**To:** design office
**Subject:** kick-off, telescopic bomb disposal manipulator

The interior ministry is tendering for its police bomb disposal teams. They need a hand-carried telescopic pole with a powered two-finger claw, so that a technician in a bomb suit can pick up and move a suspect item without standing over it. The framework calls for 120 a year.

What the teams need:

- At least 2.5 m between the claw and the technician's front hand at full reach; shorter reaches can be set on the spot.
- Payload 10 kg, at full reach too, handled by one person with no more than 250 N from a hand. Of that, 4 kg must lift clear with nothing resting on the ground.
- Ready-to-use mass 20 kg at most. No packed piece longer than 1.75 m, the length of the vehicle locker.
- Grasps flat and round items up to 180 mm wide, with 100 N at each finger. A full stroke of the empty claw takes 7 s at most.
- The claw keeps its hold if power fails, and one accidental touch must not open it.
- The claw can be set from straight down through 120° forwards and up.
- If a trapped claw is snatched away, it must part from the pole below 1,000 N.
- 12 V supply, 36 W rated, one hour's work per charge, from the rechargeable D cells the teams already stock (IEC HR20, 34 × 61.5 mm).
- Every adjustment on scene is made in heavy gloves, without tools. No loops of cable hang outside.
- Rain, mud, −10 to 40 °C.

Works cost should stay under €3,500, since price carries half the tender's marks. We are a small precision machining shop. The tooling budget covers one simple mould and no dies, and one fitter builds each unit.

The designer's answer:

## What the hands must hold up

10 kg is 98 N, about 3 m in front of the shoulder: 294 N·m. No one holds that with one rear hand, so balance comes before strength.

I hang the pole from a shoulder strap 3.0 m behind the claw. The front grip starts at 2.77 m and the middle of the rear grip lies 573 mm behind the strap. Behind that runs a tail that holds the cells and an 8 kg sliding steel weight, whose centre is 1.23 m behind the strap: 8 × 9.81 × 1.23 = 97 N·m. The open pole is then an estimated 35 N·m tail-heavy.

- **4 kg clear of the ground:** (118 − 35) / 0.573 = 145 N at the rear hand. Without the weight it would be (118 + 62) / 0.573 = 314 N, over the limit.
- **10 kg at full reach:** a leg under the pole, 2.69 m from the claw, acts as a fulcrum. The pole's own weight gives back about 88 N·m, so the rear hand presses down with (98 × 2.69 − 88) / 0.883 = 199 N. With the claw pointing forwards, the item hangs 0.25 m further out: (98 × 2.94 − 88) / 0.883 = 227 N, or about 230 N with the head's own shift. That is why the leg stands in front of the hand guard: behind it, 5 cm further back, this would be about 260 N, over the limit.

The weight slides 379 mm forward, which nearly balances the empty open pole: 35 − 8 × 9.81 × 0.379 = 5 N·m. A shortened pole stays tail-heavy, and the rear hand carries the rest.

## Main choices

| Question | Option | Result |
|---|---|---|
| Pole | Two sliding stages | About 1.7 m packed at the 2.5 m limit: the locker leaves no room for more reach |
| | Plug-together sections | Reach changes only by whole sections; power contacts at every joint |
| | **Three sliding stages** | 3,718 − 2,147 = 1,571 mm packed |
| Claw motor | At the handle | Needs a telescoping shaft where the cable must run |
| | **In the head** | Costs 0.32 kg × 9.81 × 3 = 9 N·m at the strap |
| Fingers | Plain pivots | Pads turn 46° over the stroke |
| | **Parallelogram** | Pads stay parallel |

## A pole that slides and still carries 10 kg

The tubes are 26, 34, 42 and 50 mm across with 2 mm walls. Payload stress where each leaves the next, with the claw pointing forwards:

- front: 98 × 1,328 / 841 mm³ = 155 MPa
- middle: 98 × 2,128 / 1,520 = 137 MPa
- rear: 98 × 2,848 / 2,400 = 116 MPa

The head's weight adds about a quarter. 7075-T6 leaves a factor of about two and a half for jerks. Carbon-fibre tubes would sag less, but 120 wound sets a year don't suit the cost aim.

Acetal rings on each inner tube run in the next one and take the bending. A split collar is screwed to the outer tube, and its lever closes on the inner one. A 3 mm cross slit frees the lever band, so it can close its play by hand.

## Holding on without power

The motor turns a worm, the worm a 20-tooth bronze wheel, and the wheel's hub is the nut of a Tr10 × 2 push rod. The rod lifts a slotted crosshead, which swings both fingers.

- **Force:** 0.09 N·m × 20 × 2π / 0.002 m = 5,650 N, times 40% and 34% efficiency, gives about 760 N.
- **Need:** 100 N at each finger takes 2 × 100 × 131.6 / 42.4 = 621 N, with the claw closed, its worst place. The 760 N leave 118 N there, after some friction in the claw's joints.
- **Speed:** 3,400 rpm / 60 / 20 × 2 mm = 5.7 mm/s, so the 33.4 mm stroke takes 5.9 s.

Worm and screw have lead angles of about 4°, and lock above a friction of 0.074. That saves a brake. Two angular contact bearings take the rod's force both ways.

Each pad is a 90° V faced with studded rubber. With the V across, a round 10 kg item up to 56 mm thick needs only 49 N a side to stay in. A thicker one meets just the V's edges: at 180 mm and 118 N a side it needs a friction of about 0.17, to be tried wet. A flat one needs friction of 98 / (2 × 118) = 0.42. The pad keys on its carrier, and turns by 90° once its thumb screw is eased four turns.

## Setting the angle, and letting go

| Axis | Needs | Has |
|---|---|---|
| Head tilt | 98 N × 0.283 m = 28 N·m, and nearly 2 for the head's own weight | 30 N·m, estimated: two pairs of toothed discs, 6° steps |
| Stages, pole pointing down | About 140 N | 500 N a clamp, estimated |
| Counterweight | 80 N | 700 N, estimated |
| Claw rod | 621 N | 760 N |

The fork that carries the head slides on a spigot. Two dowels take the roll, and one 2 mm brass pin takes a pull: 3.14 mm² × 280 MPa = 880 N. The pin stands in a 3 mm hole in the spigot, so payload bending doesn't load it. When it shears, the cable's snap-in plug parts too.

## Materials and processes at 120 a year

With no dies, nearly everything comes from bar, plate or tube. The one mould makes the rubber facings.

| Pieces | Material | Process, and what it asks |
|---|---|---|
| Pole and battery tubes | 7075-T6 | Sawn from drawn tube, drilled; anodised |
| Collars, six equal tube clamps | 6061-T6 | Milled, bored, slit |
| Finger plates, links, carriers, crosshead | 7075-T6 | Milled from plate, flat profiles |
| Arch plates, gear housing, tube mount, control box | 6061-T6 | Milled; each shaft's seats in the gear housing bored in one set-up |
| Head tubes, upper housing, top cap | 6061-T6 | Turned |
| Fork | 6061-T6 | Laser-cut sides welded to a milled block, bored afterwards |
| Worm; wheel | 42CrMo4; phosphor bronze | Turned, hardened, ground; turned, hobbed without a throat |
| Push rod, pins | Stainless 303 | Turned; claw pins ground |
| Guides; insulators | Acetal; PVC | Turned |
| Counterweight | Steel S235 | Turned from hollow bar |
| Pad facings | NBR | Pressed in the mould |

Bought: motor, coupling, bearings, bushes, seals, levers, knobs, toothed discs, switches, connectors, strap and grips.

Raw edges would cut gloves, so all are broken by 0.5 mm, except on teeth, threads, seal grooves and pin holes. On tube clamps, leg, foot, hand guard and the control box's underside this is modelled, and the claw's plates are rounded by 1 mm; on the rest a note on the drawing asks for it.

## Cells, controls and the cable

Ten D cells in line make 12 V and 615 mm, which suits the tail tube. The battery tube pulls out for packing once a lever and a knob are eased.

A coiled cable runs inside the pole. A gland in the front tube and a crimped stop in the control box take its pull, and ten turns of slack lie between the fork's sides. The driver board sits in the head's upper tube, above the motor. Closing takes the rocker alone; opening takes the rocker and a second button held together. The rocker is on the lid and the button in the control box's side, because side by side one broad knock could press both. Now the box's edge stands about 8 mm beyond a straight line from one to the other, and keeps a flat knock off. A 4 A fuse and a two-pole main switch are on the lid.

## Building and servicing

The fitter puts in the wheel from above and the worm from behind, then the motor, board and tubes, then the claw. The stages nest into the main tube with their guides and collars, and the cable is drawn through. Fork, head, leg and control box follow, and the battery tube last. Cells change through a knurled end plug. A sheared pin is replaced in the workshop.

## Check against the brief

| Target | Verdict |
|---|---|
| 2.5 m to front hand | Met: 2.76 m at the worst tilt |
| 10 kg, 250 N by hand | Hand force over the leg met by estimate with the claw down: 199 N. Not shown with it pointing forwards, where an estimated 230 N leaves only 20 N. It is to be measured with the weight that the three open points below add at the head, about 3 N for each 0.1 kg; past 0.6 kg, the counterweight must grow. Smooth flat items may slip well below 10 kg: missed there |
| 4 kg clear | Met by estimate: 145 N, or 165 N with the claw pointing forwards |
| 20 kg | Estimated 16 kg; up to 18 kg by adding up the pieces. To be weighed |
| 1.75 m packed | Met: 1.57 m, and 0.89 m for the battery tube |
| 180 mm; 100 N; 7 s | Width met: 200 mm. Time met at 12 V: 5.9 s; not shown on a spent pack, whose 10.5 V make it at least 5.9 × 12 / 10.5 = 6.7 s, so it is to be timed there, at −10 °C. 118 N calculated, if the grease keeps friction at 0.1 or less; to be tested |
| Holds without power; no accidental opening | Hold calculated for friction above 0.074, opening needs two controls, on two faces of the box; greased hold, vibration, and a glove that closes round the box, to be tested |
| 120° tilt | Range met, 137°; holding torque missed: an estimated 30 N·m for a need of nearly 30 leaves nothing for a jerk |
| Parts below 1,000 N | 880 N calculated for a pull along the pole, to be tested; a sideways snatch doesn't release it: missed there |
| 12 V, 36 W, 1 h | Met: 8 Ah / 3 A = 2.7 h; opening may briefly draw 3.5 A |
| Gloves, no tools | No tools: met, with 40 mm levers, 42 mm knobs and knurled screws. Heavy gloves: all to be tried in them, above all the 15 mm thumb screws and the 4 mm release button, and enlarged where they fail |
| No cable loops | Met in the pole; the fork's slack to be tested over the full tilt |
| Rain, mud, −10 to 40 °C | To be tested, and so is the driver board's heat in its closed tube |
| €3,500 | Not costed: pieces, bought parts and the fitter's hours have to be priced before release. Served by drawn tube, self-locking gears, equal clamps and no dies |

Known weak spots: the open pole sags an estimated 85 mm, and 290 mm more under 10 kg. Over the leg, on level ground, the tail touches down after about 0.3 m, which leaves roughly 0.08 m of lift. Whether that is enough is still to be asked of the teams; more takes a longer leg. The rear funnel, the cable's hold at the fork and the seal round the motor need tests. There are more kinds of screw than one fitter would like.

Still to be worked out; the model that follows has none of these three, and all of them hold up its release:

1. Larger toothed discs that hold 60 N·m, twice the need. With the same force from the knobs they have to be 40 mm across, and would run into the upper housing, which passes 18 mm from the tilt axis. So axis, lug, side plates and stops have to be laid out anew.
2. A thin toe on each pad that carries flat items from below. The two toes have to pass each other as the claw closes, and leave the pads free to turn; they are to be tried on thin items, which they may hinder.
3. A breakaway at the fork that also lets go sideways below 1,000 N, but not under a jerked 10 kg.

design.py (build123d, millimetres) builds the pieces and their assembly, and ends with product, the parts list, where each made piece names the folder of its shop programs. Its other words: bodies: what moves as one, the first standing still; joins: how the copies of a body hold; joints: a tree, each at 0 in the pose drawn; holds_by: the pair that keeps a setting, or hand, or load; stops: copies that meet at the end of a range; loops: pins that close a linkage; couples: gears, screws, belts and cables; cables: drawn only; order: each copy with the way it comes from, and how far; show: about six seconds of the product at work; stands: false if it is held, hung or bolted down; carries: the load of its use; yearly: how many are made in a year; spec: the ratings, loads, sizes and flows of such a product; drives: what moves each axis; tools: tool points with their payload. Part 1 of 4:

FILE: design.py
"""Hand-carried telescopic bomb disposal manipulator with a battery-driven two-finger claw."""
from math import acos, asin, atan, atan2, cos, degrees, hypot, pi, radians, sin, sqrt, tan

from build123d import *


# ---- Shop standards
PITCH = {2.5: 0.45, 3: 0.5, 4: 0.7, 5: 0.8, 6: 1, 8: 1.25}  # ISO 261 coarse threads
CLEAR = {2.5: 2.9, 3: 3.4, 4: 4.5, 5: 5.5, 8: 9}  # ISO 273 medium
SUNK = 2.24  # ISO 10642 head, in diameters
LEAD_IN = 0.4
EDGE_R = 1  # rounded edges of the claw's plates
EDGE_BREAK = 0.5  # on plain pieces that gloves meet; a note on the drawings asks for it on all other raw edges, except on teeth, threads, seal grooves and pin holes
SLIP, PRESS, PIN_PRESS, BOND = 0.05, 0.02, 0.03, 0.1  # on diameters
RUBBER_PRESS, TUBE_SLIDE, TUBE_PLAY = 0.3, 0.3, 0.5  # for soft rings, for what slides on a drawn tube, and for what is fixed in its bore
TUBE_FIT, GUIDE_PLAY, BORE_FIT = 0.15, 0.4, 0.2  # round a tube, for a guide in its bore, and for a spigot; the tubes are drawn for telescopes, to +-0.08
SEAL_WASHER_D, SEAL_WASHER_T, SEAL_SPOT_D = 8, 1, 8.5  # DIN 7603, under each screw that enters the head's tubes
# The screws of head and claw go in with threadlocker, and the flat joints of head and control box with flange sealant
# The gear housing and the nut are packed with 10 g of lithium grease with 3% MoS2, NLGI 1, which keeps the friction of worm and screw at 0.1 or less

# ---- Claw: x from the rod, z from the finger pivots
PIVOT, LINK_PIVOT, CRANK, TIP, SPACER_AT = (65, 0), (80.5, 21), (22, -5), (91, -130), (72, -39)
LINK_END = (TIP[0] + LINK_PIVOT[0] - PIVOT[0], TIP[1] + LINK_PIVOT[1] - PIVOT[1])  # a parallelogram
ARCH_T, FINGER_T, LINK_T, CARRIER_T, SIDE_GAP = 6, 5, 6, 12, 0.6
FINGER_IN = CARRIER_T / 2 + SIDE_GAP
FINGER_OUT = FINGER_IN + FINGER_T
ARCH_IN = FINGER_OUT + SIDE_GAP
ARCH_OUT = ARCH_IN + ARCH_T
ARCH_TOP, ARCH_SHOULDER, ARCH_CORNER_R, ARCH_APEX, ARCH_R = 48.5, 24, 6.5, 27, 73
ARCH_HOLES, ARCH_HOLE_D, CROWN_SCREW = [(31, 32.5), (47.5, 24.5), (64, 16.5)], 11, (20, 43)
PIN_D, FINGER_PIN_D, BUSH_WALL, BUSH_FLANGE, PIN_DIMPLE = 5, 6, 0.5, 0.5, 2
SPACER_D, LINK_SPACER_D, FINGER_PIN_TAP = 7, 10, 10
FINGER_EDGE = [("eye", *TIP, 7), (99.5, -98, 125), (80.5, -38, 150), ("eye", 67, -3, 10.5), (48, 0, 40), ("eye", *CRANK, 6.5), (41, -13, 35), (66, -39, 90), (86.5, -83, 100)]
FINGER_WINDOW = [(73, -7.5, 3.5), (46.5, -10, 3.5), (77, -40.5, 5)]
LINK_EDGE = [("eye", *LINK_END, 6.5), (101, -87, 60), (97.5, -52, 130), (105, -8, 40), (97, 14, 35), ("eye", *LINK_PIVOT, 6.5), (92.5, -1, 22), (85, -48, 110), (88.5, -89, 60)]
PAD_X, PAD_Z, PAD_KEY, THUMB_SEAT = 77, -150, 2.5, 8.5  # the pad's back and axis, how far it straddles the carrier, the thumb screw's seat behind the carrier's face
CARRIER_X = PAD_X - PAD_KEY
CARRIER_EDGE = [("eye", *LINK_END, 8), (83, -125, 10), (CARRIER_X, -136, 3), (CARRIER_X, -162, 1.2), (78, -162, 1.2)]
FORK_DEPTH, THUMB_SPOT_D = 16, 9
CROSSHEAD_L, CROSSHEAD_H, SLOT_FROM, SLOT_TO = 78, 13, 15, 31.5
ROD_SOCKET = 8  # the rod's full diameter is bonded this deep in the crosshead, and takes the bending of unequal fingers
CROWN_L, CROWN_BOTTOM, HOUSING_Z = 50, 28, 51
CROWN_SPIGOT_D, CROWN_SPIGOT_H, CROWN_BOLT, CROWN_TAP = 16.5, 1.5, 7.8, 8
DOWEL_D, DOWEL_L, ARCH_DOWEL, ARCH_DOWEL_DEPTH = 4, 30, (14, 35), 3.2  # ISO 2338, through the crown block into both arch plates
ROD_D, BUSH_D, BUSH_L, WIPER_D, WIPER_L = 8, 11, 10, 14, 4
BUFFER_D, BUFFER_L, STOP_WASHER_T, CAP_BUFFER_L = 16, 4, 1.6, 3  # the ISO 7089 washer spreads the rod's 880 N over the buffer, at 6 MPa
BUFFER_SEAT = CROWN_SPIGOT_H + STOP_WASHER_T + BUFFER_L

# ---- Pads: z along the swivel axis from the block's back
BLOCK_W, BLOCK_L, BLOCK_H, BLOCK_BEVEL, VEE_APEX, VEE_R = 24, 30, 17, 2, 6, 5
CHANNEL_W = CARRIER_T + 2 * SLIP  # two crossed channels key the pad on the carrier, with its V across or along
WING_W, WING_L, WING_T, WING_FROM, WING_R = 34, 30, 3, 5.5, 5
WING_SCREWS = [(5, -8), (5, 8)]  # under the facing
FACING_T, STUD_H, STUD_PITCH, STUD_ROWS, STUD_COLUMNS, STUD_D, STUD_TOP_D, STUD_EDGE = 2, 1.5, 3.2, 9, 10, 2.6, 1.6, 1.6  # a flat face meets the rubber 1.9 before the wing
THUMB_D, THUMB_H, THUMB_NECK_D, THUMB_NECK, THUMB_SHANK, THUMB_THREAD = 15, 9, 8, 10, 14.5, 10
PAD_LIFT = 4 * PITCH[5]  # four turns of the thumb screw free the pad to swivel

# ---- Stroke, worked out from the linkage
JAW_OPEN = 200
LAST_STUD = WING_FROM + WING_L - STUD_EDGE + STUD_TOP_D / 2
HALF_GAP = PAD_X - VEE_APEX - (LAST_STUD + WING_T + FACING_T + STUD_H) / sqrt(2)


def rod_travel(half_gap):
    """How far the rod rises when the pads' edges stand half_gap from it."""
    finger, arm = hypot(TIP[0] - PIVOT[0], TIP[1]), hypot(CRANK[0] - PIVOT[0], CRANK[1])
    swing = asin((TIP[0] - PIVOT[0] + half_gap - HALF_GAP) / finger) - asin((TIP[0] - PIVOT[0]) / finger)
    return round(-arm * sin(swing + asin(-CRANK[1] / arm)) - CRANK[1], 1)


ROD_UP, ROD_DOWN = rod_travel(0), rod_travel(JAW_OPEN / 2)
ROD_END_L, ROD_RELIEF, ROD_COLLAR_L, ROD_UNDERCUT, SCREW_D, SCREW_PITCH, SCREW_L = 14, 2, 2, 4, 10, 2, 50  # ISO 2904 Tr10x2
SCREW_ANGLE, SCREW_CLEAR, SCREW_PLAY = 30, 0.25, 0.1  # the flanks of rod and nut, the room at their roots, and the end play that comes off the rod
SCREW_DEPTH, SCREW_RUN_OUT = SCREW_PITCH / 2 + SCREW_CLEAR, 1.4 * SCREW_PITCH
SCREW_ROOT_W = SCREW_PITCH / 2 - 2 * (SCREW_PITCH / 4 + SCREW_CLEAR) * tan(radians(SCREW_ANGLE / 2))
ROD_SHOULDER_Z = CRANK[1] + CROSSHEAD_H / 2 - ROD_SOCKET
ROD_SHANK_L = HOUSING_Z - CROWN_SPIGOT_H - ROD_DOWN - ROD_SHOULDER_Z
ROD_L = ROD_SHANK_L + ROD_COLLAR_L + ROD_UNDERCUT + SCREW_L

# ---- Drive head: x and y from the rod, z from the gear housing's underside
HOUSING_R, GEAR_H, GEAR_SIDE, GEAR_CORNER_R, GEAR_BEVEL = 23, 41, 40, 12, 10.5
UPPER_H, CAP_D, CAP_H, UPPER_BOLT_R, UPPER_TAP, UPPER_SINK = 35, 24, 20, 20, 7.3, 1.5
REGISTER_D, REGISTER_H, FLOOR_T, RELIEF_D, UPPER_ROOM = 35, 3, 3.5, 30, 24
CAP_THREAD, CAP_NOSE, CAP_SEAL_L, CAP_SEAL_D, CAP_GROOVE_D, CAP_ROOF = 20, 9, 3, 20.6, 18.2, 4  # M20x1 and O-ring 18x1.5
NUT_BEARING, WORM_BEARING = (15, 32, 9), (6, 13, 5)  # 7002 and 686: bore, outside, width
SHIM_BORE, SHIM_T = 25, 0.3  # DIN 988, chosen to take the play out of the nut's bearings
WORM_SHIM_BORE, WORM_FLOAT = 10.5, 0.1  # a shim behind the worm's rear bearing is chosen to leave this end float
NUT_SEAT_D, WORM_SEAT_D = NUT_BEARING[1] + PRESS / 2, WORM_BEARING[1] + PRESS / 2  # H7: the shafts slide in and out with their bearings on
WORM_SEAT_L = WORM_BEARING[2] + SHIM_T + WORM_FLOAT
NUT_JOURNAL_D, WORM_JOURNAL_D = NUT_BEARING[0] + PRESS / 5, WORM_BEARING[0] + PRESS / 5  # k5
LOWER_BEARING_Z, UPPER_BEARING_Z = FLOOR_T + 1, GEAR_H + REGISTER_H - NUT_BEARING[2]
MODULE, TEETH, PRESSURE_ANGLE, BACKLASH, WHEEL_W, WORM_PITCH_D = 1.25, 20, 20, 0.08, 10, 17
HELIX = degrees(asin(MODULE / WORM_PITCH_D))
WHEEL_PITCH_D, WORM_LEAD = MODULE * TEETH / cos(radians(HELIX)), pi * MODULE / cos(radians(HELIX))
WORM_X, WORM_Z = -round((WHEEL_PITCH_D + WORM_PITCH_D) / 2, 2), 23
HUB_D, HUB_TOP, NUT_L, NUT_ROOM_D = 19, 55, 16, 11
WORM_L, WORM_NECK_D, WORM_FRONT, WORM_END, WORM_FLAT_L, WORM_FLAT, WORM_ROOM_D = 20, 8, -19, 45, 9, 0.5, 21
MOUNT_T, MOUNT_STEP, LUG_T, LUG_W, LUG_TOP, LUG_BEVEL, BOSS_L, PILOT_H = 10, 4.5, 21, 38, 90, 2.5, 8, 2
MOUNT_BOLTS, MOUNT_CORNER_BOLT, MOUNT_TAP, CORNER_TAP, CORNER_SINK = [(17, 7), (17, 26)], (-36, 37), 11.5, 7, 4
TILT_Y, TILT_Z, TILT_RANGE, TILT_TAP, TILT_DRILL = 32, 80, [-1.2, 137], 11, 13
DISC_D, DISC_T, DISC_PIN_D, DISC_PIN_L, DISC_PIN_R = 20, 1, 3, 3, 7.5  # the tilt's toothed discs
DISC_PINS = [(s * DISC_PIN_R / sqrt(2),) * 2 for s in (-1, 1)]
HEAD_TUBE_D, HEAD_TUBE_WALL, HEAD_TUBE_END, BOARD_AXIS = 36, 1.5, 150, (-1, 56)
MOTOR_AXIS = (WORM_X, WORM_Z)
HEAD_TUBE_BORE = HEAD_TUBE_D - 2 * HEAD_TUBE_WALL
PLUG_D = HEAD_TUBE_BORE - 2 * SLIP  # what the head's tubes slide on
SEAL_GROOVE_D, SEAL_GROOVE_W, BOSS_GROOVE_AT, BELL_GROOVE_AT = 31.4, 1.5, 1.5, 3  # O-ring 31x1
BELL_L, BELL_BORE, BELL_WALL, BELL_BOLT_R, BELL_TAP, BELL_SINK = 32, 22, 3, 13.6, 6, 5
TUBE_SCREW_Y, TUBE_SPOT = 45, 0.55
BELL_BOLTS = [(BELL_BOLT_R * cos(radians(a)), BELL_BOLT_R * sin(radians(a))) for a in (90, 210, 330)]
MOTOR_D, MOTOR_L, MOTOR_PILOT_D, MOTOR_BOLT_R, MOTOR_SHAFT_D, MOTOR_SHAFT_L = 32, 72, 10, 8, 5, 16
COUPLING_D, COUPLING_L, COUPLING_SCREW = 14, 22, 4
BELL_Y = HOUSING_R + MOUNT_T
MOTOR_Y, COUPLING_Y = BELL_Y + BELL_L, WORM_END - WORM_FLAT_L
SET_SCREW_Y = [COUPLING_Y + COUPLING_SCREW, COUPLING_Y + COUPLING_L - COUPLING_SCREW]
YOKE_R, YOKE_T, WAIST_R, GASKET_T, GASKET_SET, END_CAP_T = 21, 15, 6.5, 2, 1.35, 13.5
END_SPIGOT_H, END_POCKET_D, END_FLOOR, END_CHANNEL_W = 4, 28, 5, 9
SPINE_W, SPINE_H, SPINE_DROP, SPINE_KEY, SPINE_PAD_H, SPINE_PAD_L, SPINE_TAP, SPINE_SINK = 10, 8, 8, 3, 3, 7, 10, 5.5
SPINE_Y, END_CAP_Y = HOUSING_R + LUG_T + BOSS_L - SPINE_KEY, HEAD_TUBE_END + GASKET_SET
SPINE_L = END_CAP_Y + END_CAP_T - END_FLOOR - SPINE_Y
SPINE_AXIS = (BOARD_AXIS[0], BOARD_AXIS[1] - SPINE_DROP)
BOARD_L, BOARD_W, BOARD_T, BOARD_R, BOARD_Y, BOARD_HOLE, BOARD_PLUG, PLUG_PITCH = 78, 28, 1.6, 2, 107, 22.5, 28.5, 2.5
PLUG_REACH, PLUG_RISE = 18, 2.3  # where the wires leave a mated Nano-Fit plug, from its pins and from the board
PLUG_PINS, PLUG_PEG, PLUG_PEG_D = {-1: 4, 1: 2}, 7.18, 1.7  # the Nano-Fit header at each end of the board, and its two pegs
BOARD_Z = SPINE_AXIS[1] + SPINE_H / 2 + SPINE_PAD_H
SOCKET_Z, SOCKET_TAP, WIRE_WAY_D, WIRE_WAY_Y, WIRE_WAY_Z, WIRE_WAY_FLARE = 81.5, 8, 7, 8, 62, 0.8

# ---- Fork and pole: y from the rod, x and z from the pole's axis
PLATE_FROM, PLATE_TO, PLATE_H, PLATE_T, PLATE_R, NOTCH_FROM, NOTCH_TO, NOTCH_H = 18, 210, 34, 4, 6, 131, 168, 5
FORK_W, FORK_BLOCK_L, NECK_D = LUG_W + 2 * DISC_T, 20, 28
SPIGOT_D, SPIGOT_BORE, SPIGOT_FLARE = 22, 12, 1.5  # the head's plug slips through the bore
KEY_PIN_L, KEY_PIN_AT, KEY_SLOT_L = 10, 5, 8  # two dowels in the fork block slide in the spigot's slots and take the roll
SHEAR_PIN_D, SHEAR_PIN_L, SHEAR_PIN_AT = 2, 10, 14  # the breakaway: brass that shears at 280 MPa lets the fork go at 880 N, however the lever is set
SHEAR_HOLE_D = 3  # in the spigot: the pin stands free while the fork rocks on the neck's shoulder under load, and bears only a pull
KEEPER_AT, KEEPER_L, KEEPER_GROOVE_D, KEEPER_GROOVE_W = 23.5, 8, 17.6, 5.2  # a set screw in a groove keeps the spigot in while its lever is eased
ANCHOR_T, ANCHOR_L, GLAND_THREAD, GLAND_PITCH = 2, 10, 12, 1.5
CABLE_D, COIL_R, COIL_TURNS, COIL_FROM, COIL_TO = 5, 7, 10, 178, 90  # the slack for the tilt, between the side plates
KNOB_D, KNOB_ARM, KNOB_WAIST_R, KNOB_HUB_D, KNOB_HUB_H, KNOB_H, TILT_STUD, WEIGHT_STUD = 42, 9, 11, 17, 14, 26, 15, 20
TUBE_D, TUBE_WALL = [26, 34, 42, 50], 2
COLLAR_Y, COLLAR_L, COLLAR_STEP, SLIT_W = [238, 1045, 1845, 2565], 60, 32, 3.5
CROSS_SLITS = [(1.5, 180), *[(3, 60)] * 3]  # width, and degrees of the bridge left underneath: a stage's lever band flexes all round, the tip's carries the fork
COLLAR_BANDS = [(34, 38), (38, 45), (46, 53), (58, 64)]  # outside of the lever band and of the screwed band
COLLAR_BORES = [SPIGOT_D + SLIP, *[d + TUBE_SLIDE for d in TUBE_D[:3]]]  # a stage still slides when the screwed band has drawn its bore in
EAR_W, EAR_R, EAR_RISE, EAR_BLEND, EAR_Y = 20, 8, 5.5, 4.5, (14, 46)
LEVER_RISE = 5
OVERLAP, MAIN_END = [150, 150, 180], 3665
ANCHOR_Y = COLLAR_Y[0] + COLLAR_STEP
TUBE_FROM = [ANCHOR_Y + ANCHOR_T, *[y + COLLAR_STEP for y in COLLAR_Y[1:]]]
TUBE_TO = [TUBE_FROM[k + 1] + OVERLAP[k] for k in range(3)] + [MAIN_END]
TUBE_L = [b - a for a, b in zip(TUBE_FROM, TUBE_TO)]
STAGE_TRAVEL = [COLLAR_Y[k + 1] - COLLAR_Y[k] - COLLAR_L for k in range(3)]
GUIDE_L, GUIDE_PIN_D, GUIDE_HEAD_D, GUIDE_HEAD_H = 25, 4, 6, 1.4
FUNNEL_L, FUNNEL_LIP = 10, 0.8  # each stage's rear guide leads the coiled cable into its tube
GUIDE_Y = [(TUBE_FROM[k + 1], TUBE_TO[k] - GUIDE_L) for k in range(3)]

# ---- Operator's end
CLAMP_D, CLAMP_L, CLAMP_PAD_W, CLAMP_PAD, CLAMP_BOLT, CLAMP_LUG, GUARD_BOLT = 60, 20, 30, 40, 37, 44, (10, 33.5)
LEG_Y, GUARD_Y, STRAP_Y, BOX_CLAMP_Y, TAIL_CLAMP_Y = 2690, 2740, 3000, [3355, 3440], MAIN_END - CLAMP_L / 2
LEG_D, LEG_L, LEG_TAP, FOOT_L, FOOT_W, FOOT_T = 16, 280, 16, 180, 25, 12
GUARD_D, GUARD_RISE, GUARD_T, GUARD_HOLE_D = 130, 15, 5, 52
GRIP_Y, GRIP_L, GRIP_D, GRIP_BORE = [2770, 3508], 130, 58, 48.5  # one behind the guard and one behind the controls, stretched over the tube
EYE_Z, EYE_R, EYE_WIRE, RING_WIRE, RING_H = 18, 14, 8, 5, 45
STRAP_LEAN, STRAP_W, STRAP_T, STRAP_L, SHOULDER_R = 33, 38, 2, 470, 80
BOX_Y, BOX_L, BOX_W, BOX_H, BOX_WALL, BOX_FLOOR, BOX_POST, BOX_TAP, LID_T = 3415, 170, 50, 38, 2.5, 3, 5, 8, 2
BOX_SCREWS = [(sx * (BOX_W / 2 - BOX_POST), sy * (BOX_L / 2 - BOX_POST)) for sx in (-1, 1) for sy in (-1, 0, 1)]
ROCKER_AT, BUTTON_AT, SPEED_AT, MAIN_SWITCH_AT, FUSE_AT, ROCKER_CUT = 66, 40, 17, -14, -38, (12.9, 19.2)  # along the box, the rocker at the rear hand's thumb
BUTTON_H, BUTTON_HOLE_D = 24, 7.2  # the release button is in the box's side, so that one flat knock can't press it with the rocker
LID_HOLES = {SPEED_AT: 7.2, MAIN_SWITCH_AT: 6.2, FUSE_AT: 12.2}
PANEL_NECK, PANEL_NUT = 3.5, 2
CONDUIT_Y, CONDUIT_D, CONDUIT_NOSE_D, CABLE_AT, LEAD_AT, LEAD_HOLE_D, CABLE_STOP_L = 3470, 16, 12, -2.2, (1.6, 3.4), 2, 5
REAR_IN, REAR_FLANGE, REAR_NOSE, REAR_BORE, REAR_WALL = 90, 10, 100, 28, 8
REAR_D = TUBE_D[3] - 2 * TUBE_WALL - BORE_FIT
TAIL_SLIT_L, TAIL_SLIT_W, LOCK_GROOVE_D, LOCK_GROOVE_W = 50, 3, 41, 9  # the lever closes the main tube on the spigot, and a knob bears in its groove
JACK_THREAD, JACK_FLANGE_D, JACK_FLANGE, JACK_L, BARREL_D, BARREL_L, BULKHEAD_T = 12, 15, 2, 16, 5.5, 10, 10  # M12x1, and a 5.5 x 2.5 barrel
JACK_Y = MAIN_END - REAR_IN
BULKHEAD_Y = JACK_Y - 2 * JACK_FLANGE - 1
BATTERY_D, BATTERY_L, STOP_RING_D, STOP_RING_L = 42, 730, 54, 30
BATTERY_Y = MAIN_END + REAR_FLANGE
BATTERY_END, NOSE_D, RING_BORE = BATTERY_Y + BATTERY_L, BATTERY_D - 2 * TUBE_WALL - BORE_FIT, BATTERY_D + TUBE_SLIDE
INSULATOR_D, INSULATOR_T, INSULATOR_L, CONTACT_D, CONTACT_T, CONTACT_PIN_D, CONTACT_L = 37, 9, 10, 12, 3, 5, 20
CONTACT_SINK, CUP_D, CUP_L = 1, 1, 4  # only a cell's plus nub reaches the contact
CELLS, CELL_D, CELL_L, LINER_D, LINER_WALL = 10, 34, 61.5, 37.6, 1.5  # IEC HR20
LINER_Y = BATTERY_Y + REAR_NOSE + INSULATOR_T
LINER_L = BATTERY_END - LINER_Y - 2
CELL_Y = LINER_Y - CONTACT_SINK
RETURN_D, RETURN_SLOT_W, RETURN_SLOT_R, RETURN_RING_T = 1.5, 3, 10.5, 3  # the minus wire lies in a slit of the liner and a slot of the insulator
PLUG_THREAD, PLUG_THREAD_PITCH, PLUG_TRAVEL, PLUG_THREAD_L, PLUG_NOSE_D, PLUG_NOSE_L = 40, 2, 34, 16, 37, 3  # M40x2 stays engaged until the spring is free
PLUG_SEAL_D, PLUG_SEAL_L, PLUG_GROOVE_D, PLUG_GROOVE_W, PLUG_GAP, END_HEAD_L = 41, 8, 38.6, 2, 0.5, 12  # O-ring 38x1.5; the nose seats before the head
SLEEVE_Y, PLUG_Y = BATTERY_END - STOP_RING_L, BATTERY_END + RETURN_RING_T
SLEEVE_L = STOP_RING_L + RETURN_RING_T + PLUG_TRAVEL + PLUG_SEAL_L
PLUG_L, PLUG_GROOVE_AT = PLUG_TRAVEL + PLUG_SEAL_L + PLUG_GAP + END_HEAD_L, PLUG_TRAVEL + PLUG_SEAL_L / 2
SPRING_POCKET, SPRING_ROOM_D, SPRING_SEAT_L = 27, 12.5, 3
SPRING_D, SPRING_WIRE, SPRING_COILS, SPRING_FREE = 12, 1.4, 16, 68  # 64 N on the longest cells and 23 N on the shortest
SPRING_Y = CELL_Y + CELLS * CELL_L
SPRING_L = PLUG_Y + SPRING_POCKET - SPRING_Y
WEIGHT_D, WEIGHT_L, WEIGHT_BORE, WEIGHT_EDGE, WEIGHT_BUSH_D, WEIGHT_BUSH_L = 82, 275, 44, 3, 48, 20
SHOE_D, SHOE_TOP, SHOE_H, SHOE_LIFT, BUMPER_T = 24, 25, 8, 0.5, 8
WEIGHT_Y = SLEEVE_Y - BUMPER_T - WEIGHT_L
WEIGHT_TRAVEL = WEIGHT_Y - BATTERY_Y - STOP_RING_L - BUMPER_T

X, Y, Z = Vector(1, 0, 0), Vector(0, 1, 0), Vector(0, 0, 1)
UP = (Align.CENTER, Align.CENTER, Align.MIN)
DOWN = (Align.CENTER, Align.CENTER, Align.MAX)
SIDES = (-1, 1)
ARCH_PIN_HOLES = {-1: PIN_D - PIN_PRESS, 1: PIN_D + PRESS}  # each pin slips through the near plate and is pressed into the far one
CROWN_BOLTS = [(sx * CROWN_BOLT, sy * CROWN_BOLT) for sx in SIDES for sy in SIDES]
UPPER_BOLTS = [(sx * UPPER_BOLT_R / sqrt(2), sy * UPPER_BOLT_R / sqrt(2)) for sx in SIDES for sy in SIDES]


# ---- Features
def outline(nodes):
    """A face, drawn anticlockwise through corners (x, y, blend radius) and round eyes ("eye", x, y, radius)."""
    spots = [(Vector(n[-3], n[-2]), n[-1] if n[0] == "eye" else 0) for n in nodes]
    runs = []
    for (a, ra), (b, rb) in zip(spots, spots[1:] + spots[:1]):
        way = (b - a).normalized().rotate(Axis.Z, -degrees(asin((rb - ra) / (b - a).length)))
        runs.append((way, a + way.cross(Z) * ra, b + way.cross(Z) * rb))
    bends = []
    for node, (way_in, _, arrive), (way_out, leave, _) in zip(nodes, runs[-1:] + runs, runs):
        back = 0 if node[0] == "eye" else node[-1] * tan(radians(way_in.get_angle(way_out)) / 2)
        bends.append((arrive - way_in * back, way_in, leave + way_out * back))
    edges = []
    for (start, way, end), (following, _, _) in zip(bends, bends[1:] + bends[:1]):
        if (end - start).length > 1e-6:
            edges.append(Edge.make_tangent_arc(start, way, end))
        if (following - end).length > 1e-6:
            edges.append(Edge.make_line(end, following))
    return Face(Wire(edges))


def half_section(points):
    """The (radius, z) outline of a turned piece, to revolve about z."""
    return Face(Wire.make_polygon([(r, 0, z) for r, z in points]))


def sleeve(outside, bore, length, edge=LEAD_IN):
    """The half section of a ring with its four edges chamfered."""
    a, b = bore / 2, outside / 2
    return half_section([(a + edge, 0), (b - edge, 0), (b, edge), (b, length - edge), (b - edge, length), (a + edge, length), (a, length - edge), (a, edge)])


def across(y):
    """The plane square to the pole at y, with x to the right and z up; it faces the claw."""
    return Plane.XZ.offset(-y)


def drill(at, way, d, depth, lead=0):
    with Locations(Plane(at, z_dir=way)):
        Cylinder(d / 2, depth, align=UP, mode=Mode.SUBTRACT)
        if lead:
            Cone(d / 2 + lead, d / 2, lead, align=UP, mode=Mode.SUBTRACT)


def tap(at, way, m, depth):
    """A blind tapped hole, drilled two pitches deeper than its thread."""
    drill(at, way, m - PITCH[m], depth + 2 * PITCH[m])
    drill(at, way, m, depth)


def countersink(at, way, m, depth):
    drill(at, way, CLEAR[m], depth, lead=(SUNK * m - CLEAR[m]) / 2)


def cut_helix(root, mouth, root_w, flank, lead, starts):
    """Cuts a right-hand groove from the radius mouth to the radius root, one turn from each z of starts."""
    w = root_w / 2 + abs(mouth - root) * tan(radians(flank))
    section = half_section([(root, -root_w / 2), (mouth, -w), (mouth, w), (root, root_w / 2)])
    groove = Solid.sweep(section, Edge.make_helix(lead, lead, (root + mouth) / 2), is_frenet=True)
    for z in starts:
        add(Pos(0, 0, z) * groove, mode=Mode.SUBTRACT)


def rim_edges(part, axis=Axis.Z):
    """The edges round the two end faces of a plate, along its axis."""
    faces = part.faces().filter_by(axis).sort_by(axis)
    return faces[0].edges() + faces[-1].edges()


def local(point, origin):
    return point[0] - origin[0], point[1] - origin[1]


# ---- Claw
def make_arch_plate():
    px, r = PIVOT[0], ARCH_CORNER_R
    arc_z = ARCH_APEX - ARCH_R
    toward = Vector(-px, arc_z).normalized()
    foot = Vector(px, 0) + toward * r  # where the arch leaves the pivot's eye
    with BuildPart() as plate:
        extrude(outline([("eye", px, 0, r), ("eye", *LINK_PIVOT, r), (ARCH_SHOULDER, ARCH_TOP, 10), (-ARCH_SHOULDER, ARCH_TOP, 10),
                         ("eye", -LINK_PIVOT[0], LINK_PIVOT[1], r), ("eye", -px, 0, r)]), ARCH_T)
        with BuildSketch():
            with Locations((0, arc_z)):
                Circle(hypot(px, arc_z) - r)
            Polygon((foot.X, foot.Y), (-foot.X, foot.Y), (-px, 0), (-px, -2 * r), (px, -2 * r), (px, 0), align=None)
            with Locations((px, 0), (-px, 0)):
                Circle(r, mode=Mode.SUBTRACT)
        extrude(amount=ARCH_T, mode=Mode.SUBTRACT)
        fillet(rim_edges(plate.part), EDGE_R)
        for s in SIDES:
            for x, y in ARCH_HOLES:
                drill((s * x, y, ARCH_T), -Z, ARCH_HOLE_D, ARCH_T)
            for x, y in (PIVOT, LINK_PIVOT):
                drill((s * x, y, ARCH_T), -Z, ARCH_PIN_HOLES[s], ARCH_T, LEAD_IN)
                drill((s * x, y, 0), Z, ARCH_PIN_HOLES[s], ARCH_T, LEAD_IN)
            drill((s * ARCH_DOWEL[0], ARCH_DOWEL[1], 0), Z, DOWEL_D + PRESS, ARCH_DOWEL_DEPTH, LEAD_IN)
            drill((s * ARCH_DOWEL[0], ARCH_DOWEL[1], 0), Z, DOWEL_D - 0.2, ARCH_DOWEL_DEPTH + 0.6)
            drill((s * CROWN_SCREW[0], CROWN_SCREW[1], ARCH_T), -Z, CLEAR[5], ARCH_T)
    return plate.part


def make_finger_plate():
    with BuildPart() as plate:
        with BuildSketch():
            with Locations((-PIVOT[0], -PIVOT[1])):
                add(outline(FINGER_EDGE))
                add(outline(FINGER_WINDOW), mode=Mode.SUBTRACT)
        extrude(amount=FINGER_T)
        fillet(rim_edges(plate.part), EDGE_R)
        for at, d in ((PIVOT, PIN_D + 2 * BUSH_WALL), (CRANK, FINGER_PIN_D), (TIP, FINGER_PIN_D)):
            drill((*local(at, PIVOT), FINGER_T), -Z, d, FINGER_T, 0.3)
            drill((*local(at, PIVOT), 0), Z, d, FINGER_T, 0.3)
        drill((*local(SPACER_AT, PIVOT), FINGER_T), -Z, CLEAR[4], FINGER_T)
    return plate.part


def make_outer_link():
    with BuildPart() as link:
        with BuildSketch():
            with Locations((-LINK_PIVOT[0], -LINK_PIVOT[1])):
                add(outline(LINK_EDGE))
        extrude(amount=LINK_T)
        fillet(rim_edges(link.part), EDGE_R)
        for at in (LINK_PIVOT, LINK_END):
            drill((*local(at, LINK_PIVOT), LINK_T), -Z, PIN_D + 2 * BUSH_WALL, LINK_T, 0.3)
            drill((*local(at, LINK_PIVOT), 0), Z, PIN_D + 2 * BUSH_WALL, LINK_T, 0.3)
    return link.part


def make_carrier():
    ear = Vector(*local(LINK_END, TIP))
    face, axis = local((CARRIER_X, PAD_Z), TIP)
    with BuildPart() as carrier:
        with BuildSketch():
            with Locations((-TIP[0], -TIP[1])):
                add(outline(CARRIER_EDGE))
        extrude(amount=CARRIER_T / 2, both=True)
        fillet(rim_edges(carrier.part), EDGE_R)
        with Locations(Plane(ear, x_dir=ear.normalized(), z_dir=Z)):  # the fork for the outer link
            Box(2 * FORK_DEPTH, 2 * FORK_DEPTH, LINK_T + 2 * SIDE_GAP, mode=Mode.SUBTRACT)
        for s in SIDES:
            drill((0, 0, s * CARRIER_T / 2), Z * -s, FINGER_PIN_D + 2 * BUSH_WALL, CARRIER_T, 0.3)
            drill((ear.X, ear.Y, s * CARRIER_T / 2), Z * -s, PIN_D - PIN_PRESS, CARRIER_T, 0.3)
        drill((face, axis, 0), X, 5 + 2 * SLIP, THUMB_SEAT)
        drill((face + THUMB_SEAT, axis, 0), X, THUMB_SPOT_D, THUMB_NECK)
    return carrier.part


def make_crosshead():
    with BuildPart() as head:
        with BuildSketch():
            SlotOverall(CROSSHEAD_L, CROSSHEAD_H)
            with Locations(*[(s * (SLOT_FROM + SLOT_TO) / 2, 0) for s in SIDES]):
                SlotCenterToCenter(SLOT_TO - SLOT_FROM, FINGER_PIN_D + SLIP, mode=Mode.SUBTRACT)
        extrude(amount=CARRIER_T / 2, both=True)
        drill((0, CROSSHEAD_H / 2, 0), -Y, 6, CROSSHEAD_H)
        drill((0, CROSSHEAD_H / 2, 0), -Y, ROD_D, ROD_SOCKET, 0.3)
    return head.part


def make_crown_block():
    height = HOUSING_Z - CROWN_BOTTOM
    with BuildPart() as block:
        with BuildSketch():
            RectangleRounded(CROWN_L, 2 * ARCH_IN, 1)
        extrude(amount=-height)
        drill((0, 0, 0), -Z, CROWN_SPIGOT_D, BUFFER_SEAT, 0.3)
        drill((0, 0, -BUFFER_SEAT), -Z, BUSH_D, BUSH_L, 0.3)
        drill((0, 0, -height), Z, ROD_D + 1, height)
        drill((0, 0, -height), Z, WIPER_D, WIPER_L, LEAD_IN)
        for x, y in CROWN_BOLTS:
            tap((x, y, 0), -Z, 3, CROWN_TAP)
        for s in SIDES:
            drill((s * CROWN_SCREW[0], -ARCH_IN, CROWN_SCREW[1] - HOUSING_Z), Y, 5, 2 * ARCH_IN)
            drill((s * ARCH_DOWEL[0], ARCH_IN, ARCH_DOWEL[1] - HOUSING_Z), -Y, DOWEL_D - PRESS, 2 * ARCH_IN, 0.3)
    return block.part


def pivot_pin(length):
    r, d, c = PIN_D / 2, PIN_DIMPLE / 2, 0.3
    with BuildPart() as pin:  # a centre in each end takes the drift
        revolve(half_section([(0, d), (d, 0), (r - c, 0), (r, c), (r, length - c), (r - c, length), (d, length), (0, length - d)]), Axis.Z)
    return pin.part


def make_arch_pin():
    return pivot_pin(2 * ARCH_OUT)


def make_link_pin():
    return pivot_pin(CARRIER_T)


def make_finger_pin():
    length = 2 * FINGER_OUT
    with BuildPart() as pin:
        Cylinder((FINGER_PIN_D - PRESS) / 2, length, align=UP)
        chamfer(pin.edges().filter_by(GeomType.CIRCLE), 0.3)
        drill((0, 0, 0), Z, 4 - PITCH[4], length)
        drill((0, 0, 0), Z, 4, FINGER_PIN_TAP)
        drill((0, 0, length), -Z, 4, FINGER_PIN_TAP)
    return pin.part


def make_finger_spacer():
    with BuildPart() as spacer:
        Cylinder(SPACER_D / 2, 2 * FINGER_IN, align=UP)
        chamfer(spacer.edges().filter_by(GeomType.CIRCLE), 0.3)
        drill((0, 0, 0), Z, 4, 2 * FINGER_IN)
    return spacer.part


def make_link_spacer():
    with BuildPart() as spacer:
        revolve(sleeve(LINK_SPACER_D, PIN_D + 2 * SLIP, ARCH_IN - LINK_T / 2 - SIDE_GAP, 0.3), Axis.Z)
    return spacer.part


def wing_plane(side):
    """Where a wing lies on the pad block: x runs up the flank of the V."""
    flank = Vector(side, 0, 1).normalized()
    return Plane(Vector(0, 0, VEE_APEX) + flank * WING_FROM, x_dir=flank, z_dir=(-side, 0, 1))


def pad_profile():
    w, mouth = BLOCK_W / 2, BLOCK_H - VEE_APEX
    return Plane.XZ * outline([(w, 0, 2), (w, BLOCK_H, 0), (mouth, BLOCK_H, 0), (0, VEE_APEX, VEE_R), (-mouth, BLOCK_H, 0), (-w, BLOCK_H, 0), (-w, 0, 2)])


def make_pad_block():
    with BuildPart() as block:
        extrude(pad_profile(), BLOCK_L / 2, both=True)
        with GridLocations(BLOCK_W, BLOCK_L, 2, 2):
            Box(sqrt(2) * BLOCK_BEVEL, sqrt(2) * BLOCK_BEVEL, BLOCK_H, rotation=(0, 0, 45), align=UP, mode=Mode.SUBTRACT)
        with PolarLocations(0, 2, angular_range=180):
            Box(CHANNEL_W, BLOCK_L, PAD_KEY, align=UP, mode=Mode.SUBTRACT)
        drill((0, 0, 0), Z, 5, BLOCK_H)
        for s in SIDES:
            for at in WING_SCREWS:
                drill(wing_plane(s).from_local_coords(at), -wing_plane(s).z_dir, 3, BLOCK_W / 2)
    return block.part


def wing_outline():
    w = WING_W / 2
    return outline([(0, -w, 1), (WING_L, -w, WING_R), (WING_L, w, WING_R), (0, w, 1)])


def make_pad_wing():
    with BuildPart() as wing:
        extrude(wing_outline(), WING_T)
        for x, y in WING_SCREWS:
            countersink((x, y, WING_T), -Z, 3, WING_T)
    return wing.part


def make_pad_facing():
    last = STUD_COLUMNS - 1
    studs = [(WING_L - STUD_EDGE - row * STUD_PITCH, (k - last / 2) * STUD_PITCH, FACING_T) for row in range(STUD_ROWS) for k in range(STUD_COLUMNS) if row or 0 < k < last]
    with BuildPart() as facing:
        extrude(wing_outline(), FACING_T)
        with Locations(*studs):
            Cone(STUD_D / 2, STUD_TOP_D / 2, STUD_H, align=UP)
    return facing.part


def make_thumb_screw():
    r, neck, top = THUMB_D / 2, THUMB_NECK_D / 2, THUMB_NECK + THUMB_H
    with BuildPart() as screw:  # M5, with a knurled head
        revolve(half_section([(0, -THUMB_SHANK), (1.9, -THUMB_SHANK), (2.5, 0.6 - THUMB_SHANK), (2.5, 0), (neck, 0), (neck, THUMB_NECK),
                              (r - 0.8, THUMB_NECK), (r, THUMB_NECK + 0.8), (r, top - 0.8), (r - 0.8, top), (0, top)]), Axis.Z)
    return screw.part


def rod_blank():
    """The half section of the rod before its threads are cut: M6 below the shoulder, Tr10x2 above the stop collar."""
    r, s, collar = (ROD_D - PRESS) / 2, SCREW_D / 2, ROD_SHANK_L + ROD_COLLAR_L
    root, thread = s - 0.7 * SCREW_PITCH, collar + ROD_UNDERCUT
    return half_section([(0, -ROD_END_L), (2.3, -ROD_END_L), (3, 0.7 - ROD_END_L), (3, -ROD_RELIEF), (2.3, -ROD_RELIEF), (2.3, 0), (r - LEAD_IN, 0), (r, LEAD_IN),
                         (r, ROD_SHANK_L), (s, ROD_SHANK_L), (s, collar), (root, collar), (root, thread), (s, thread), (s, ROD_L - 1), (s - 1, ROD_L), (0, ROD_L)])


def make_push_rod():
    first = ROD_L - SCREW_L - SCREW_RUN_OUT
    with BuildPart() as rod:
        revolve(rod_blank(), Axis.Z)
        cut_helix(SCREW_D / 2 - SCREW_DEPTH, SCREW_D / 2 + 0.2, SCREW_ROOT_W + SCREW_PLAY, SCREW_ANGLE / 2, SCREW_PITCH, [first + z for z in range(0, SCREW_L + 2 * SCREW_PITCH, SCREW_PITCH)])
    return rod.part


# ---- Drive head
def make_gear_housing():
    r, seat = HOUSING_R, WORM_FRONT + WORM_BEARING[2]
    top = GEAR_H + REGISTER_H - 0.2  # the shim bears on the bearing, not on the register
    with BuildPart() as housing:
        extrude(outline([(r, -r, r), (r, r, 1), (-GEAR_SIDE, r, 0), (-GEAR_SIDE, -r, GEAR_CORNER_R)]), GEAR_H)
        with BuildSketch(Plane.XZ):
            Polygon((-GEAR_SIDE, 0), (GEAR_BEVEL - GEAR_SIDE, 0), (-GEAR_SIDE, GEAR_BEVEL), align=None)
        extrude(amount=r, both=True, mode=Mode.SUBTRACT)
        Cylinder((REGISTER_D - SLIP) / 2, top, align=UP)
        chamfer(housing.faces().sort_by(Axis.Z)[-1].edges(), 0.3)
        drill((0, 0, top), -Z, NUT_SEAT_D, top - LOWER_BEARING_Z, LEAD_IN)
        drill((0, 0, top), -Z, RELIEF_D, top - FLOOR_T)
        Cylinder((CROWN_SPIGOT_D - PRESS) / 2, CROWN_SPIGOT_H, align=DOWN)
        chamfer(housing.faces().sort_by(Axis.Z)[0].edges(), 0.3)
        drill((0, 0, FLOOR_T), -Z, NUT_ROOM_D, FLOOR_T + CROWN_SPIGOT_H)
        for x, y in CROWN_BOLTS:
            countersink((x, y, FLOOR_T), -Z, 3, FLOOR_T)
        for x, y in UPPER_BOLTS:
            tap((x, y, GEAR_H), -Z, 3, UPPER_TAP)
        drill((WORM_X, r, WORM_Z), -Y, WORM_ROOM_D, r - seat, LEAD_IN)
        drill((WORM_X, seat, WORM_Z), -Y, WORM_SEAT_D, WORM_BEARING[2])
        drill((WORM_X, WORM_FRONT, WORM_Z), -Y, WORM_BEARING[1] - 2.5, 1)
        for x, z in MOUNT_BOLTS:
            tap((x, r, z), -Y, 5, MOUNT_TAP)
        tap((MOUNT_CORNER_BOLT[0], r, MOUNT_CORNER_BOLT[1]), -Y, 3, CORNER_TAP)
    return housing.part


def make_upper_housing():
    r, h, c = HOUSING_R, UPPER_H, LEAD_IN
    recess, seal = REGISTER_D / 2, CAP_SEAL_D / 2
    with BuildPart() as housing:
        revolve(half_section([(recess + 0.3, 0), (r, 0), (r, h - c), (r - c, h), (seal + c, h), (seal, h - c), (seal, h - CAP_SEAL_L), (CAP_THREAD / 2, h - CAP_SEAL_L),
                              (CAP_THREAD / 2, UPPER_ROOM), (RELIEF_D / 2, UPPER_ROOM), (RELIEF_D / 2, REGISTER_H + SHIM_T), (recess, REGISTER_H + SHIM_T), (recess, 0.3)]), Axis.Z)
        for x, y in UPPER_BOLTS:
            drill((x, y, h), -Z, CLEAR[3], h)
            drill((x, y, h), -Z, 6.5, UPPER_SINK)
    return housing.part


def make_top_cap():
    r, t, g, b = CAP_D / 2, CAP_THREAD / 2, CAP_GROOVE_D / 2, BUSH_D / 2
    with BuildPart() as cap:
        revolve(half_section([(b + LEAD_IN, -CAP_NOSE), (t - 0.7, -CAP_NOSE), (t, 0.7 - CAP_NOSE), (t, -CAP_SEAL_L), (g, -CAP_SEAL_L), (g, 0), (r, 0), (r, CAP_H - 0.6),
                              (r - 0.6, CAP_H), (0, CAP_H), (0, CAP_H - CAP_ROOF), (b, CAP_H - CAP_ROOF), (b, LEAD_IN - CAP_NOSE)]), Axis.Z)
    return cap.part


def wheel_section():
    """The wheel's involute teeth, square to its axis, with a gap on the x axis."""
    pitch, angle = WHEEL_PITCH_D / 2, atan(tan(radians(PRESSURE_ANGLE)) / cos(radians(HELIX)))
    base, tip, root = pitch * cos(angle), pitch + MODULE, pitch - 1.25 * MODULE
    involute = lambda a: tan(a) - a
    half_gap = lambda r: (pi / 2 / TEETH + BACKLASH / 2 / pitch) - involute(angle) + involute(acos(min(base / r, 1)))
    spot = lambda r, a: Vector(r * cos(a), r * sin(a))
    radii = [base + (tip - base) * k / 5 for k in range(6)]
    edges = []
    for k in range(TEETH):
        gap, following = 2 * pi * k / TEETH, 2 * pi * (k + 1) / TEETH
        rising = [spot(r, gap + half_gap(r)) for r in radii]
        falling = [spot(r, following - half_gap(r)) for r in reversed(radii)]
        edges += [Edge.make_spline(rising), Edge.make_three_point_arc(rising[-1], spot(tip, (gap + following) / 2), falling[0]), Edge.make_spline(falling),
                  Edge.make_three_point_arc(falling[-1], spot(root, following), spot(base, following + half_gap(base)))]
    return Face(Wire(edges))


def wheel_hub():
    """The half section of the wheel's hub, which is the rod's nut."""
    j, h, c, core, room = NUT_JOURNAL_D / 2, HUB_D / 2, LEAD_IN, (SCREW_D - SCREW_PITCH) / 2, NUT_ROOM_D / 2
    low, high = LOWER_BEARING_Z - WORM_Z, UPPER_BEARING_Z - WORM_Z
    top, w = HUB_TOP - WORM_Z, NUT_BEARING[2]
    return half_section([(room + c, low), (j - c, low), (j, low + c), (j, low + w), (h, low + w), (h, high), (j, high), (j, high + w), (j - 0.3, high + w + 1), (j - 0.3, top - c),
                         (j - 0.3 - c, top), (core, top), (core, top - NUT_L), (room, top - NUT_L), (room, low + c)])


ROD_RIDGE = ROD_SHOULDER_Z - HOUSING_Z + ROD_L - SCREW_L - SCREW_RUN_OUT + SCREW_PITCH / 2  # above the housing's underside; the nut's groove meets it
NUT_START = HUB_TOP - NUT_L - WORM_Z + (ROD_RIDGE - HUB_TOP + NUT_L) % SCREW_PITCH - 2 * SCREW_PITCH


def make_worm_wheel():
    twist = degrees(WHEEL_W * tan(radians(HELIX)) / (WHEEL_PITCH_D / 2))
    teeth = Solid.extrude_linear_with_rotation(Pos(0, 0, -WHEEL_W / 2) * Rot(0, 0, -twist / 2) * wheel_section(), (0, 0, 0), (0, 0, WHEEL_W), twist)
    with BuildPart() as wheel:  # the hob cuts no throat: the helical teeth are run in with the worm, in grease, until they bear on a line
        add(teeth)
        drill((0, 0, -WHEEL_W / 2), Z, HUB_D - 2, WHEEL_W)
        revolve(wheel_hub(), Axis.Z)
        cut_helix(SCREW_D / 2 + SCREW_CLEAR, SCREW_D / 2 - SCREW_DEPTH, SCREW_ROOT_W, SCREW_ANGLE / 2, SCREW_PITCH, [NUT_START + z for z in range(0, NUT_L + 3 * SCREW_PITCH, SCREW_PITCH)])
    return wheel.part


WORM_TIP_R, WORM_ROOT_R = WORM_PITCH_D / 2 + MODULE, WORM_PITCH_D / 2 - 1.25 * MODULE
WORM_ROOT_W = WORM_LEAD / 2 - 2.5 * MODULE * tan(radians(PRESSURE_ANGLE))

def worm_blank(stock=0):
    """The half section of the worm before its thread is cut; stock is left on the journals for grinding."""
    j, n, w, c = WORM_JOURNAL_D / 2 + stock, WORM_NECK_D / 2, WORM_L / 2, LEAD_IN + stock
    front, rear, foot = WORM_FRONT + WORM_BEARING[2], HOUSING_R - WORM_BEARING[2], WORM_ROOT_R - 0.3
    return [(0, WORM_FRONT), (j - c, WORM_FRONT), (j, WORM_FRONT + c), (j, front), (n, front), (n, -w - 1.5), (foot, -w), (WORM_TIP_R, 2 - w), (WORM_TIP_R, w - 2), (foot, w), (n, w + 1.5),
            (n, rear), (j, rear), (j, WORM_END - c), (j - c, WORM_END), (0, WORM_END)]


def make_worm():
    with BuildPart() as worm:  # one start, right hand
        revolve(half_section(worm_blank()), Axis.Z)
        cut_helix(WORM_ROOT_R, WORM_TIP_R + 0.3, WORM_ROOT_W, PRESSURE_ANGLE, WORM_LEAD, [(k - 0.5) * WORM_LEAD for k in range(-3, 4)])
        with Locations((WORM_BEARING[0] / 2, 0, WORM_END)):  # the flat for the coupling's set screw
            Box(2 * WORM_FLAT, WORM_BEARING[0], WORM_FLAT_L, align=DOWN, mode=Mode.SUBTRACT)
    return worm.part


def key_slot():
    """The slot in the mount's boss that keys the board carrier."""
    return across(LUG_T + BOSS_L) * Pos(BOARD_AXIS[0], BOARD_AXIS[1] - HEAD_TUBE_D / 2) * outline(
        [(s * (SPINE_W + BOND) / 2, t * HEAD_TUBE_D / 2, 4.2) for s, t in ((1, -1), (1, 1), (-1, 1), (-1, -1))])


LUG_CORNERS = [(LUG_W / 2, LUG_TOP, 3), (-LUG_W / 2, LUG_TOP, 3)]


def mount_outline():
    r, w = HOUSING_R, LUG_W / 2
    return across(0) * outline([(GEAR_BEVEL - GEAR_SIDE - MOUNT_STEP, MOUNT_STEP, 0), (-2, MOUNT_STEP, 10), (6, 0, 5), (r, 0, 0), (r, GEAR_H, 0), (w, GEAR_H + 6, 6.5),
                                *LUG_CORNERS, (-w, GEAR_H, 6.5), (-GEAR_SIDE, GEAR_H, 0), (-GEAR_SIDE, GEAR_BEVEL, 0)])


def make_tube_mount():
    r, w, (bx, bz), boss_end = HOUSING_R, LUG_W / 2, BOARD_AXIS, LUG_T + BOSS_L
    with BuildPart() as mount:
        extrude(mount_outline(), MOUNT_T, dir=Y)
        with BuildSketch(across(MOUNT_T)):
            add(outline([("eye", bx, bz, HEAD_TUBE_D / 2), (w, bz, 15), *LUG_CORNERS]))
        extrude(amount=MOUNT_T - LUG_T)
        with BuildSketch(Plane.YZ):
            Polygon((0, LUG_TOP), (0, LUG_TOP - LUG_BEVEL), (LUG_BEVEL, LUG_TOP), align=None)
        extrude(amount=w, both=True, mode=Mode.SUBTRACT)
        g0, g1, p = BOSS_GROOVE_AT, BOSS_GROOVE_AT + SEAL_GROOVE_W, PLUG_D / 2
        add(Pos(bx, LUG_T, bz) * Rot(-90, 0, 0) * Solid.revolve(half_section(
            [(0, 0), (p, 0), (p, g0), (SEAL_GROOVE_D / 2, g0), (SEAL_GROOVE_D / 2, g1), (p, g1), (p, BOSS_L - LEAD_IN), (p - LEAD_IN, BOSS_L), (0, BOSS_L)]), 360, Axis.Z))
        for y, way, d, length in ((0, -Y, WORM_ROOM_D - PRESS, WORM_BEARING[2]), (MOUNT_T, Y, BELL_BORE - SLIP, PILOT_H)):  # spigots for housing and bell
            with Locations(Plane((WORM_X, y, WORM_Z), z_dir=way)):
                Cylinder(d / 2, length - LEAD_IN, align=UP)
                with Locations((0, 0, length - LEAD_IN)):
                    Cone(d / 2, d / 2 - LEAD_IN, LEAD_IN, align=UP)
        drill((WORM_X, -WORM_BEARING[2], WORM_Z), Y, WORM_SEAT_D, WORM_SEAT_L, LEAD_IN)
        drill((WORM_X, 0, WORM_Z), Y, WORM_BEARING[1] - 2.5, MOUNT_T + PILOT_H)
        for x, z in BELL_BOLTS:
            drill((WORM_X + x, 0, WORM_Z + z), Y, CLEAR[2.5], MOUNT_T)
            drill((WORM_X + x, 0, WORM_Z + z), Y, 5, BELL_SINK)
        for x, z in MOUNT_BOLTS:
            drill((x, 0, z), Y, CLEAR[5], MOUNT_T)
        drill((MOUNT_CORNER_BOLT[0], 0, MOUNT_CORNER_BOLT[1]), Y, CLEAR[3], MOUNT_T)
        drill((MOUNT_CORNER_BOLT[0], MOUNT_T, MOUNT_CORNER_BOLT[1]), -Y, 6, CORNER_SINK)
        drill((SPINE_AXIS[0], 0, SPINE_AXIS[1]), Y, CLEAR[4], boss_end)
        drill((SPINE_AXIS[0], 0, SPINE_AXIS[1]), Y, SEAL_SPOT_D, SPINE_SINK)
        extrude(key_slot(), SPINE_KEY, dir=-Y, mode=Mode.SUBTRACT)
        for s in SIDES:  # a toothed disc lies flush in each side; the knob's thread stops short of the wires
            floor = Vector(s * (w - DISC_T), TILT_Y - r, TILT_Z)
            drill(floor, X * s, DISC_D + 1, DISC_T)
            drill(floor, X * -s, 8 - PITCH[8], TILT_DRILL)
            drill(floor, X * -s, 8, TILT_TAP)
            for y, z in DISC_PINS:
                drill(floor + (0, y, z), X * -s, DISC_PIN_D + BOND, DISC_PIN_L + 0.5)
        drill((0, WIRE_WAY_Y, LUG_TOP), -Z, WIRE_WAY_D, LUG_TOP - WIRE_WAY_Z, LEAD_IN)
        drill((0, boss_end, WIRE_WAY_Z), -Y, WIRE_WAY_D + 1, boss_end - WIRE_WAY_Y + WIRE_WAY_D / 2 + 0.5, WIRE_WAY_FLARE)
        drill((0, LUG_T, SOCKET_Z), -Y, WIRE_WAY_D, LUG_T - WIRE_WAY_Y)
        drill((0, LUG_T, SOCKET_Z), -Y, 8, SOCKET_TAP)  # M8x1 for the socket
    return mount.part


def make_motor_bell():
    p, b, c, g0, g1 = PLUG_D / 2, BELL_BORE / 2, LEAD_IN, BELL_GROOVE_AT, BELL_GROOVE_AT + SEAL_GROOVE_W
    with BuildPart() as bell:  # z runs from the mount to the motor, and y points down
        revolve(half_section([(b + c, 0), (p, 0), (p, g0), (SEAL_GROOVE_D / 2, g0), (SEAL_GROOVE_D / 2, g1), (p, g1), (p, BELL_L - c), (p - c, BELL_L),
                              (MOTOR_PILOT_D / 2, BELL_L), (MOTOR_PILOT_D / 2, BELL_L - BELL_WALL), (b, BELL_L - BELL_WALL), (b, c)]), Axis.Z)
        for x, z in BELL_BOLTS:
            tap((x, -z, 0), Z, 2.5, BELL_TAP)
        for s in SIDES:
            drill((0, s * MOTOR_BOLT_R, BELL_L), -Z, CLEAR[3], BELL_WALL)
        for y in SET_SCREW_Y:  # ways for the key
            drill((p, 0, y - BELL_Y), -X, 4, p - b + 1)
        drill((0, p, TUBE_SCREW_Y - BELL_Y), -Y, 4, p - b + 1)
    return bell.part


def tube(d, wall, length):
    with BuildSketch() as ring:
        Circle(d / 2)
        Circle(d / 2 - wall, mode=Mode.SUBTRACT)
    extrude(ring.sketch, length)


def make_motor_tube():
    with BuildPart() as cover:
        revolve(sleeve(HEAD_TUBE_D, HEAD_TUBE_BORE, HEAD_TUBE_END - BELL_Y), Axis.Z)
        for d, depth in ((SEAL_SPOT_D, TUBE_SPOT), (CLEAR[4], 2 * HEAD_TUBE_WALL)):
            drill((0, HEAD_TUBE_D / 2, TUBE_SCREW_Y - BELL_Y), -Y, d, depth)
    return cover.part


def make_board_tube():
    with BuildPart() as cover:
        revolve(sleeve(HEAD_TUBE_D, HEAD_TUBE_BORE, HEAD_TUBE_END - HOUSING_R - LUG_T), Axis.Z)
    return cover.part


TWIN = [(0, 0), local(BOARD_AXIS, MOTOR_AXIS)]  # the two tubes, from the motor's


def figure_eight(bore=0):
    with BuildSketch() as eight:
        with Locations(*TWIN):
            Circle(YOKE_R)
        fillet(eight.vertices().sort_by_distance(Vector(*TWIN[1]) / 2)[:2], WAIST_R)
        if bore:
            with Locations(*TWIN):
                Circle(bore / 2, mode=Mode.SUBTRACT)
    return eight.sketch


def make_tube_yoke():
    with BuildPart() as yoke:
        extrude(figure_eight(), YOKE_T)
        for x, y in TWIN:
            drill((x, y, YOKE_T), -Z, HEAD_TUBE_D + BOND, YOKE_T, LEAD_IN)
    return yoke.part


def make_cap_gasket():
    with BuildPart() as gasket:
        extrude(figure_eight(HEAD_TUBE_BORE), GASKET_T)
    return gasket.part


def make_end_cap():
    with BuildPart() as cap:
        extrude(figure_eight(), -END_CAP_T)
        chamfer(cap.faces().sort_by(Axis.Z)[0].edges(), 1)
        with Locations(*TWIN):
            Cylinder(PLUG_D / 2, END_SPIGOT_H, align=UP)
        chamfer(cap.edges().group_by(Axis.Z)[-1], LEAD_IN)
        with BuildSketch(Plane.XY.offset(END_FLOOR - END_CAP_T)):  # room for the motor's leads to cross
            with Locations(*TWIN):
                Circle(END_POCKET_D / 2)
            SlotCenterPoint(Vector(*TWIN[1]) / 2, TWIN[1], END_CHANNEL_W)
        extrude(amount=END_CAP_T, mode=Mode.SUBTRACT)
        drill((*local(SPINE_AXIS, MOTOR_AXIS), -END_CAP_T), Z, CLEAR[4], END_FLOOR)
    return cap.part


SPINE_PADS = [BOARD_Y - SPINE_Y + s * BOARD_HOLE for s in SIDES]


def make_board_carrier():
    top = SPINE_H / 2 + SPINE_PAD_H
    with BuildPart() as spine:
        Box(SPINE_W, SPINE_L, SPINE_H, align=(Align.CENTER, Align.MIN, Align.CENTER))
        for y in SPINE_PADS:
            with Locations((0, y, 0)):
                Cylinder(SPINE_PAD_L / 2, top, align=UP)
            drill((0, y, top), -Z, 3, SPINE_H + SPINE_PAD_H)
        tap((0, 0, 0), Y, 4, SPINE_TAP)
        tap((0, SPINE_L, 0), -Y, 4, SPINE_TAP)
    return spine.part
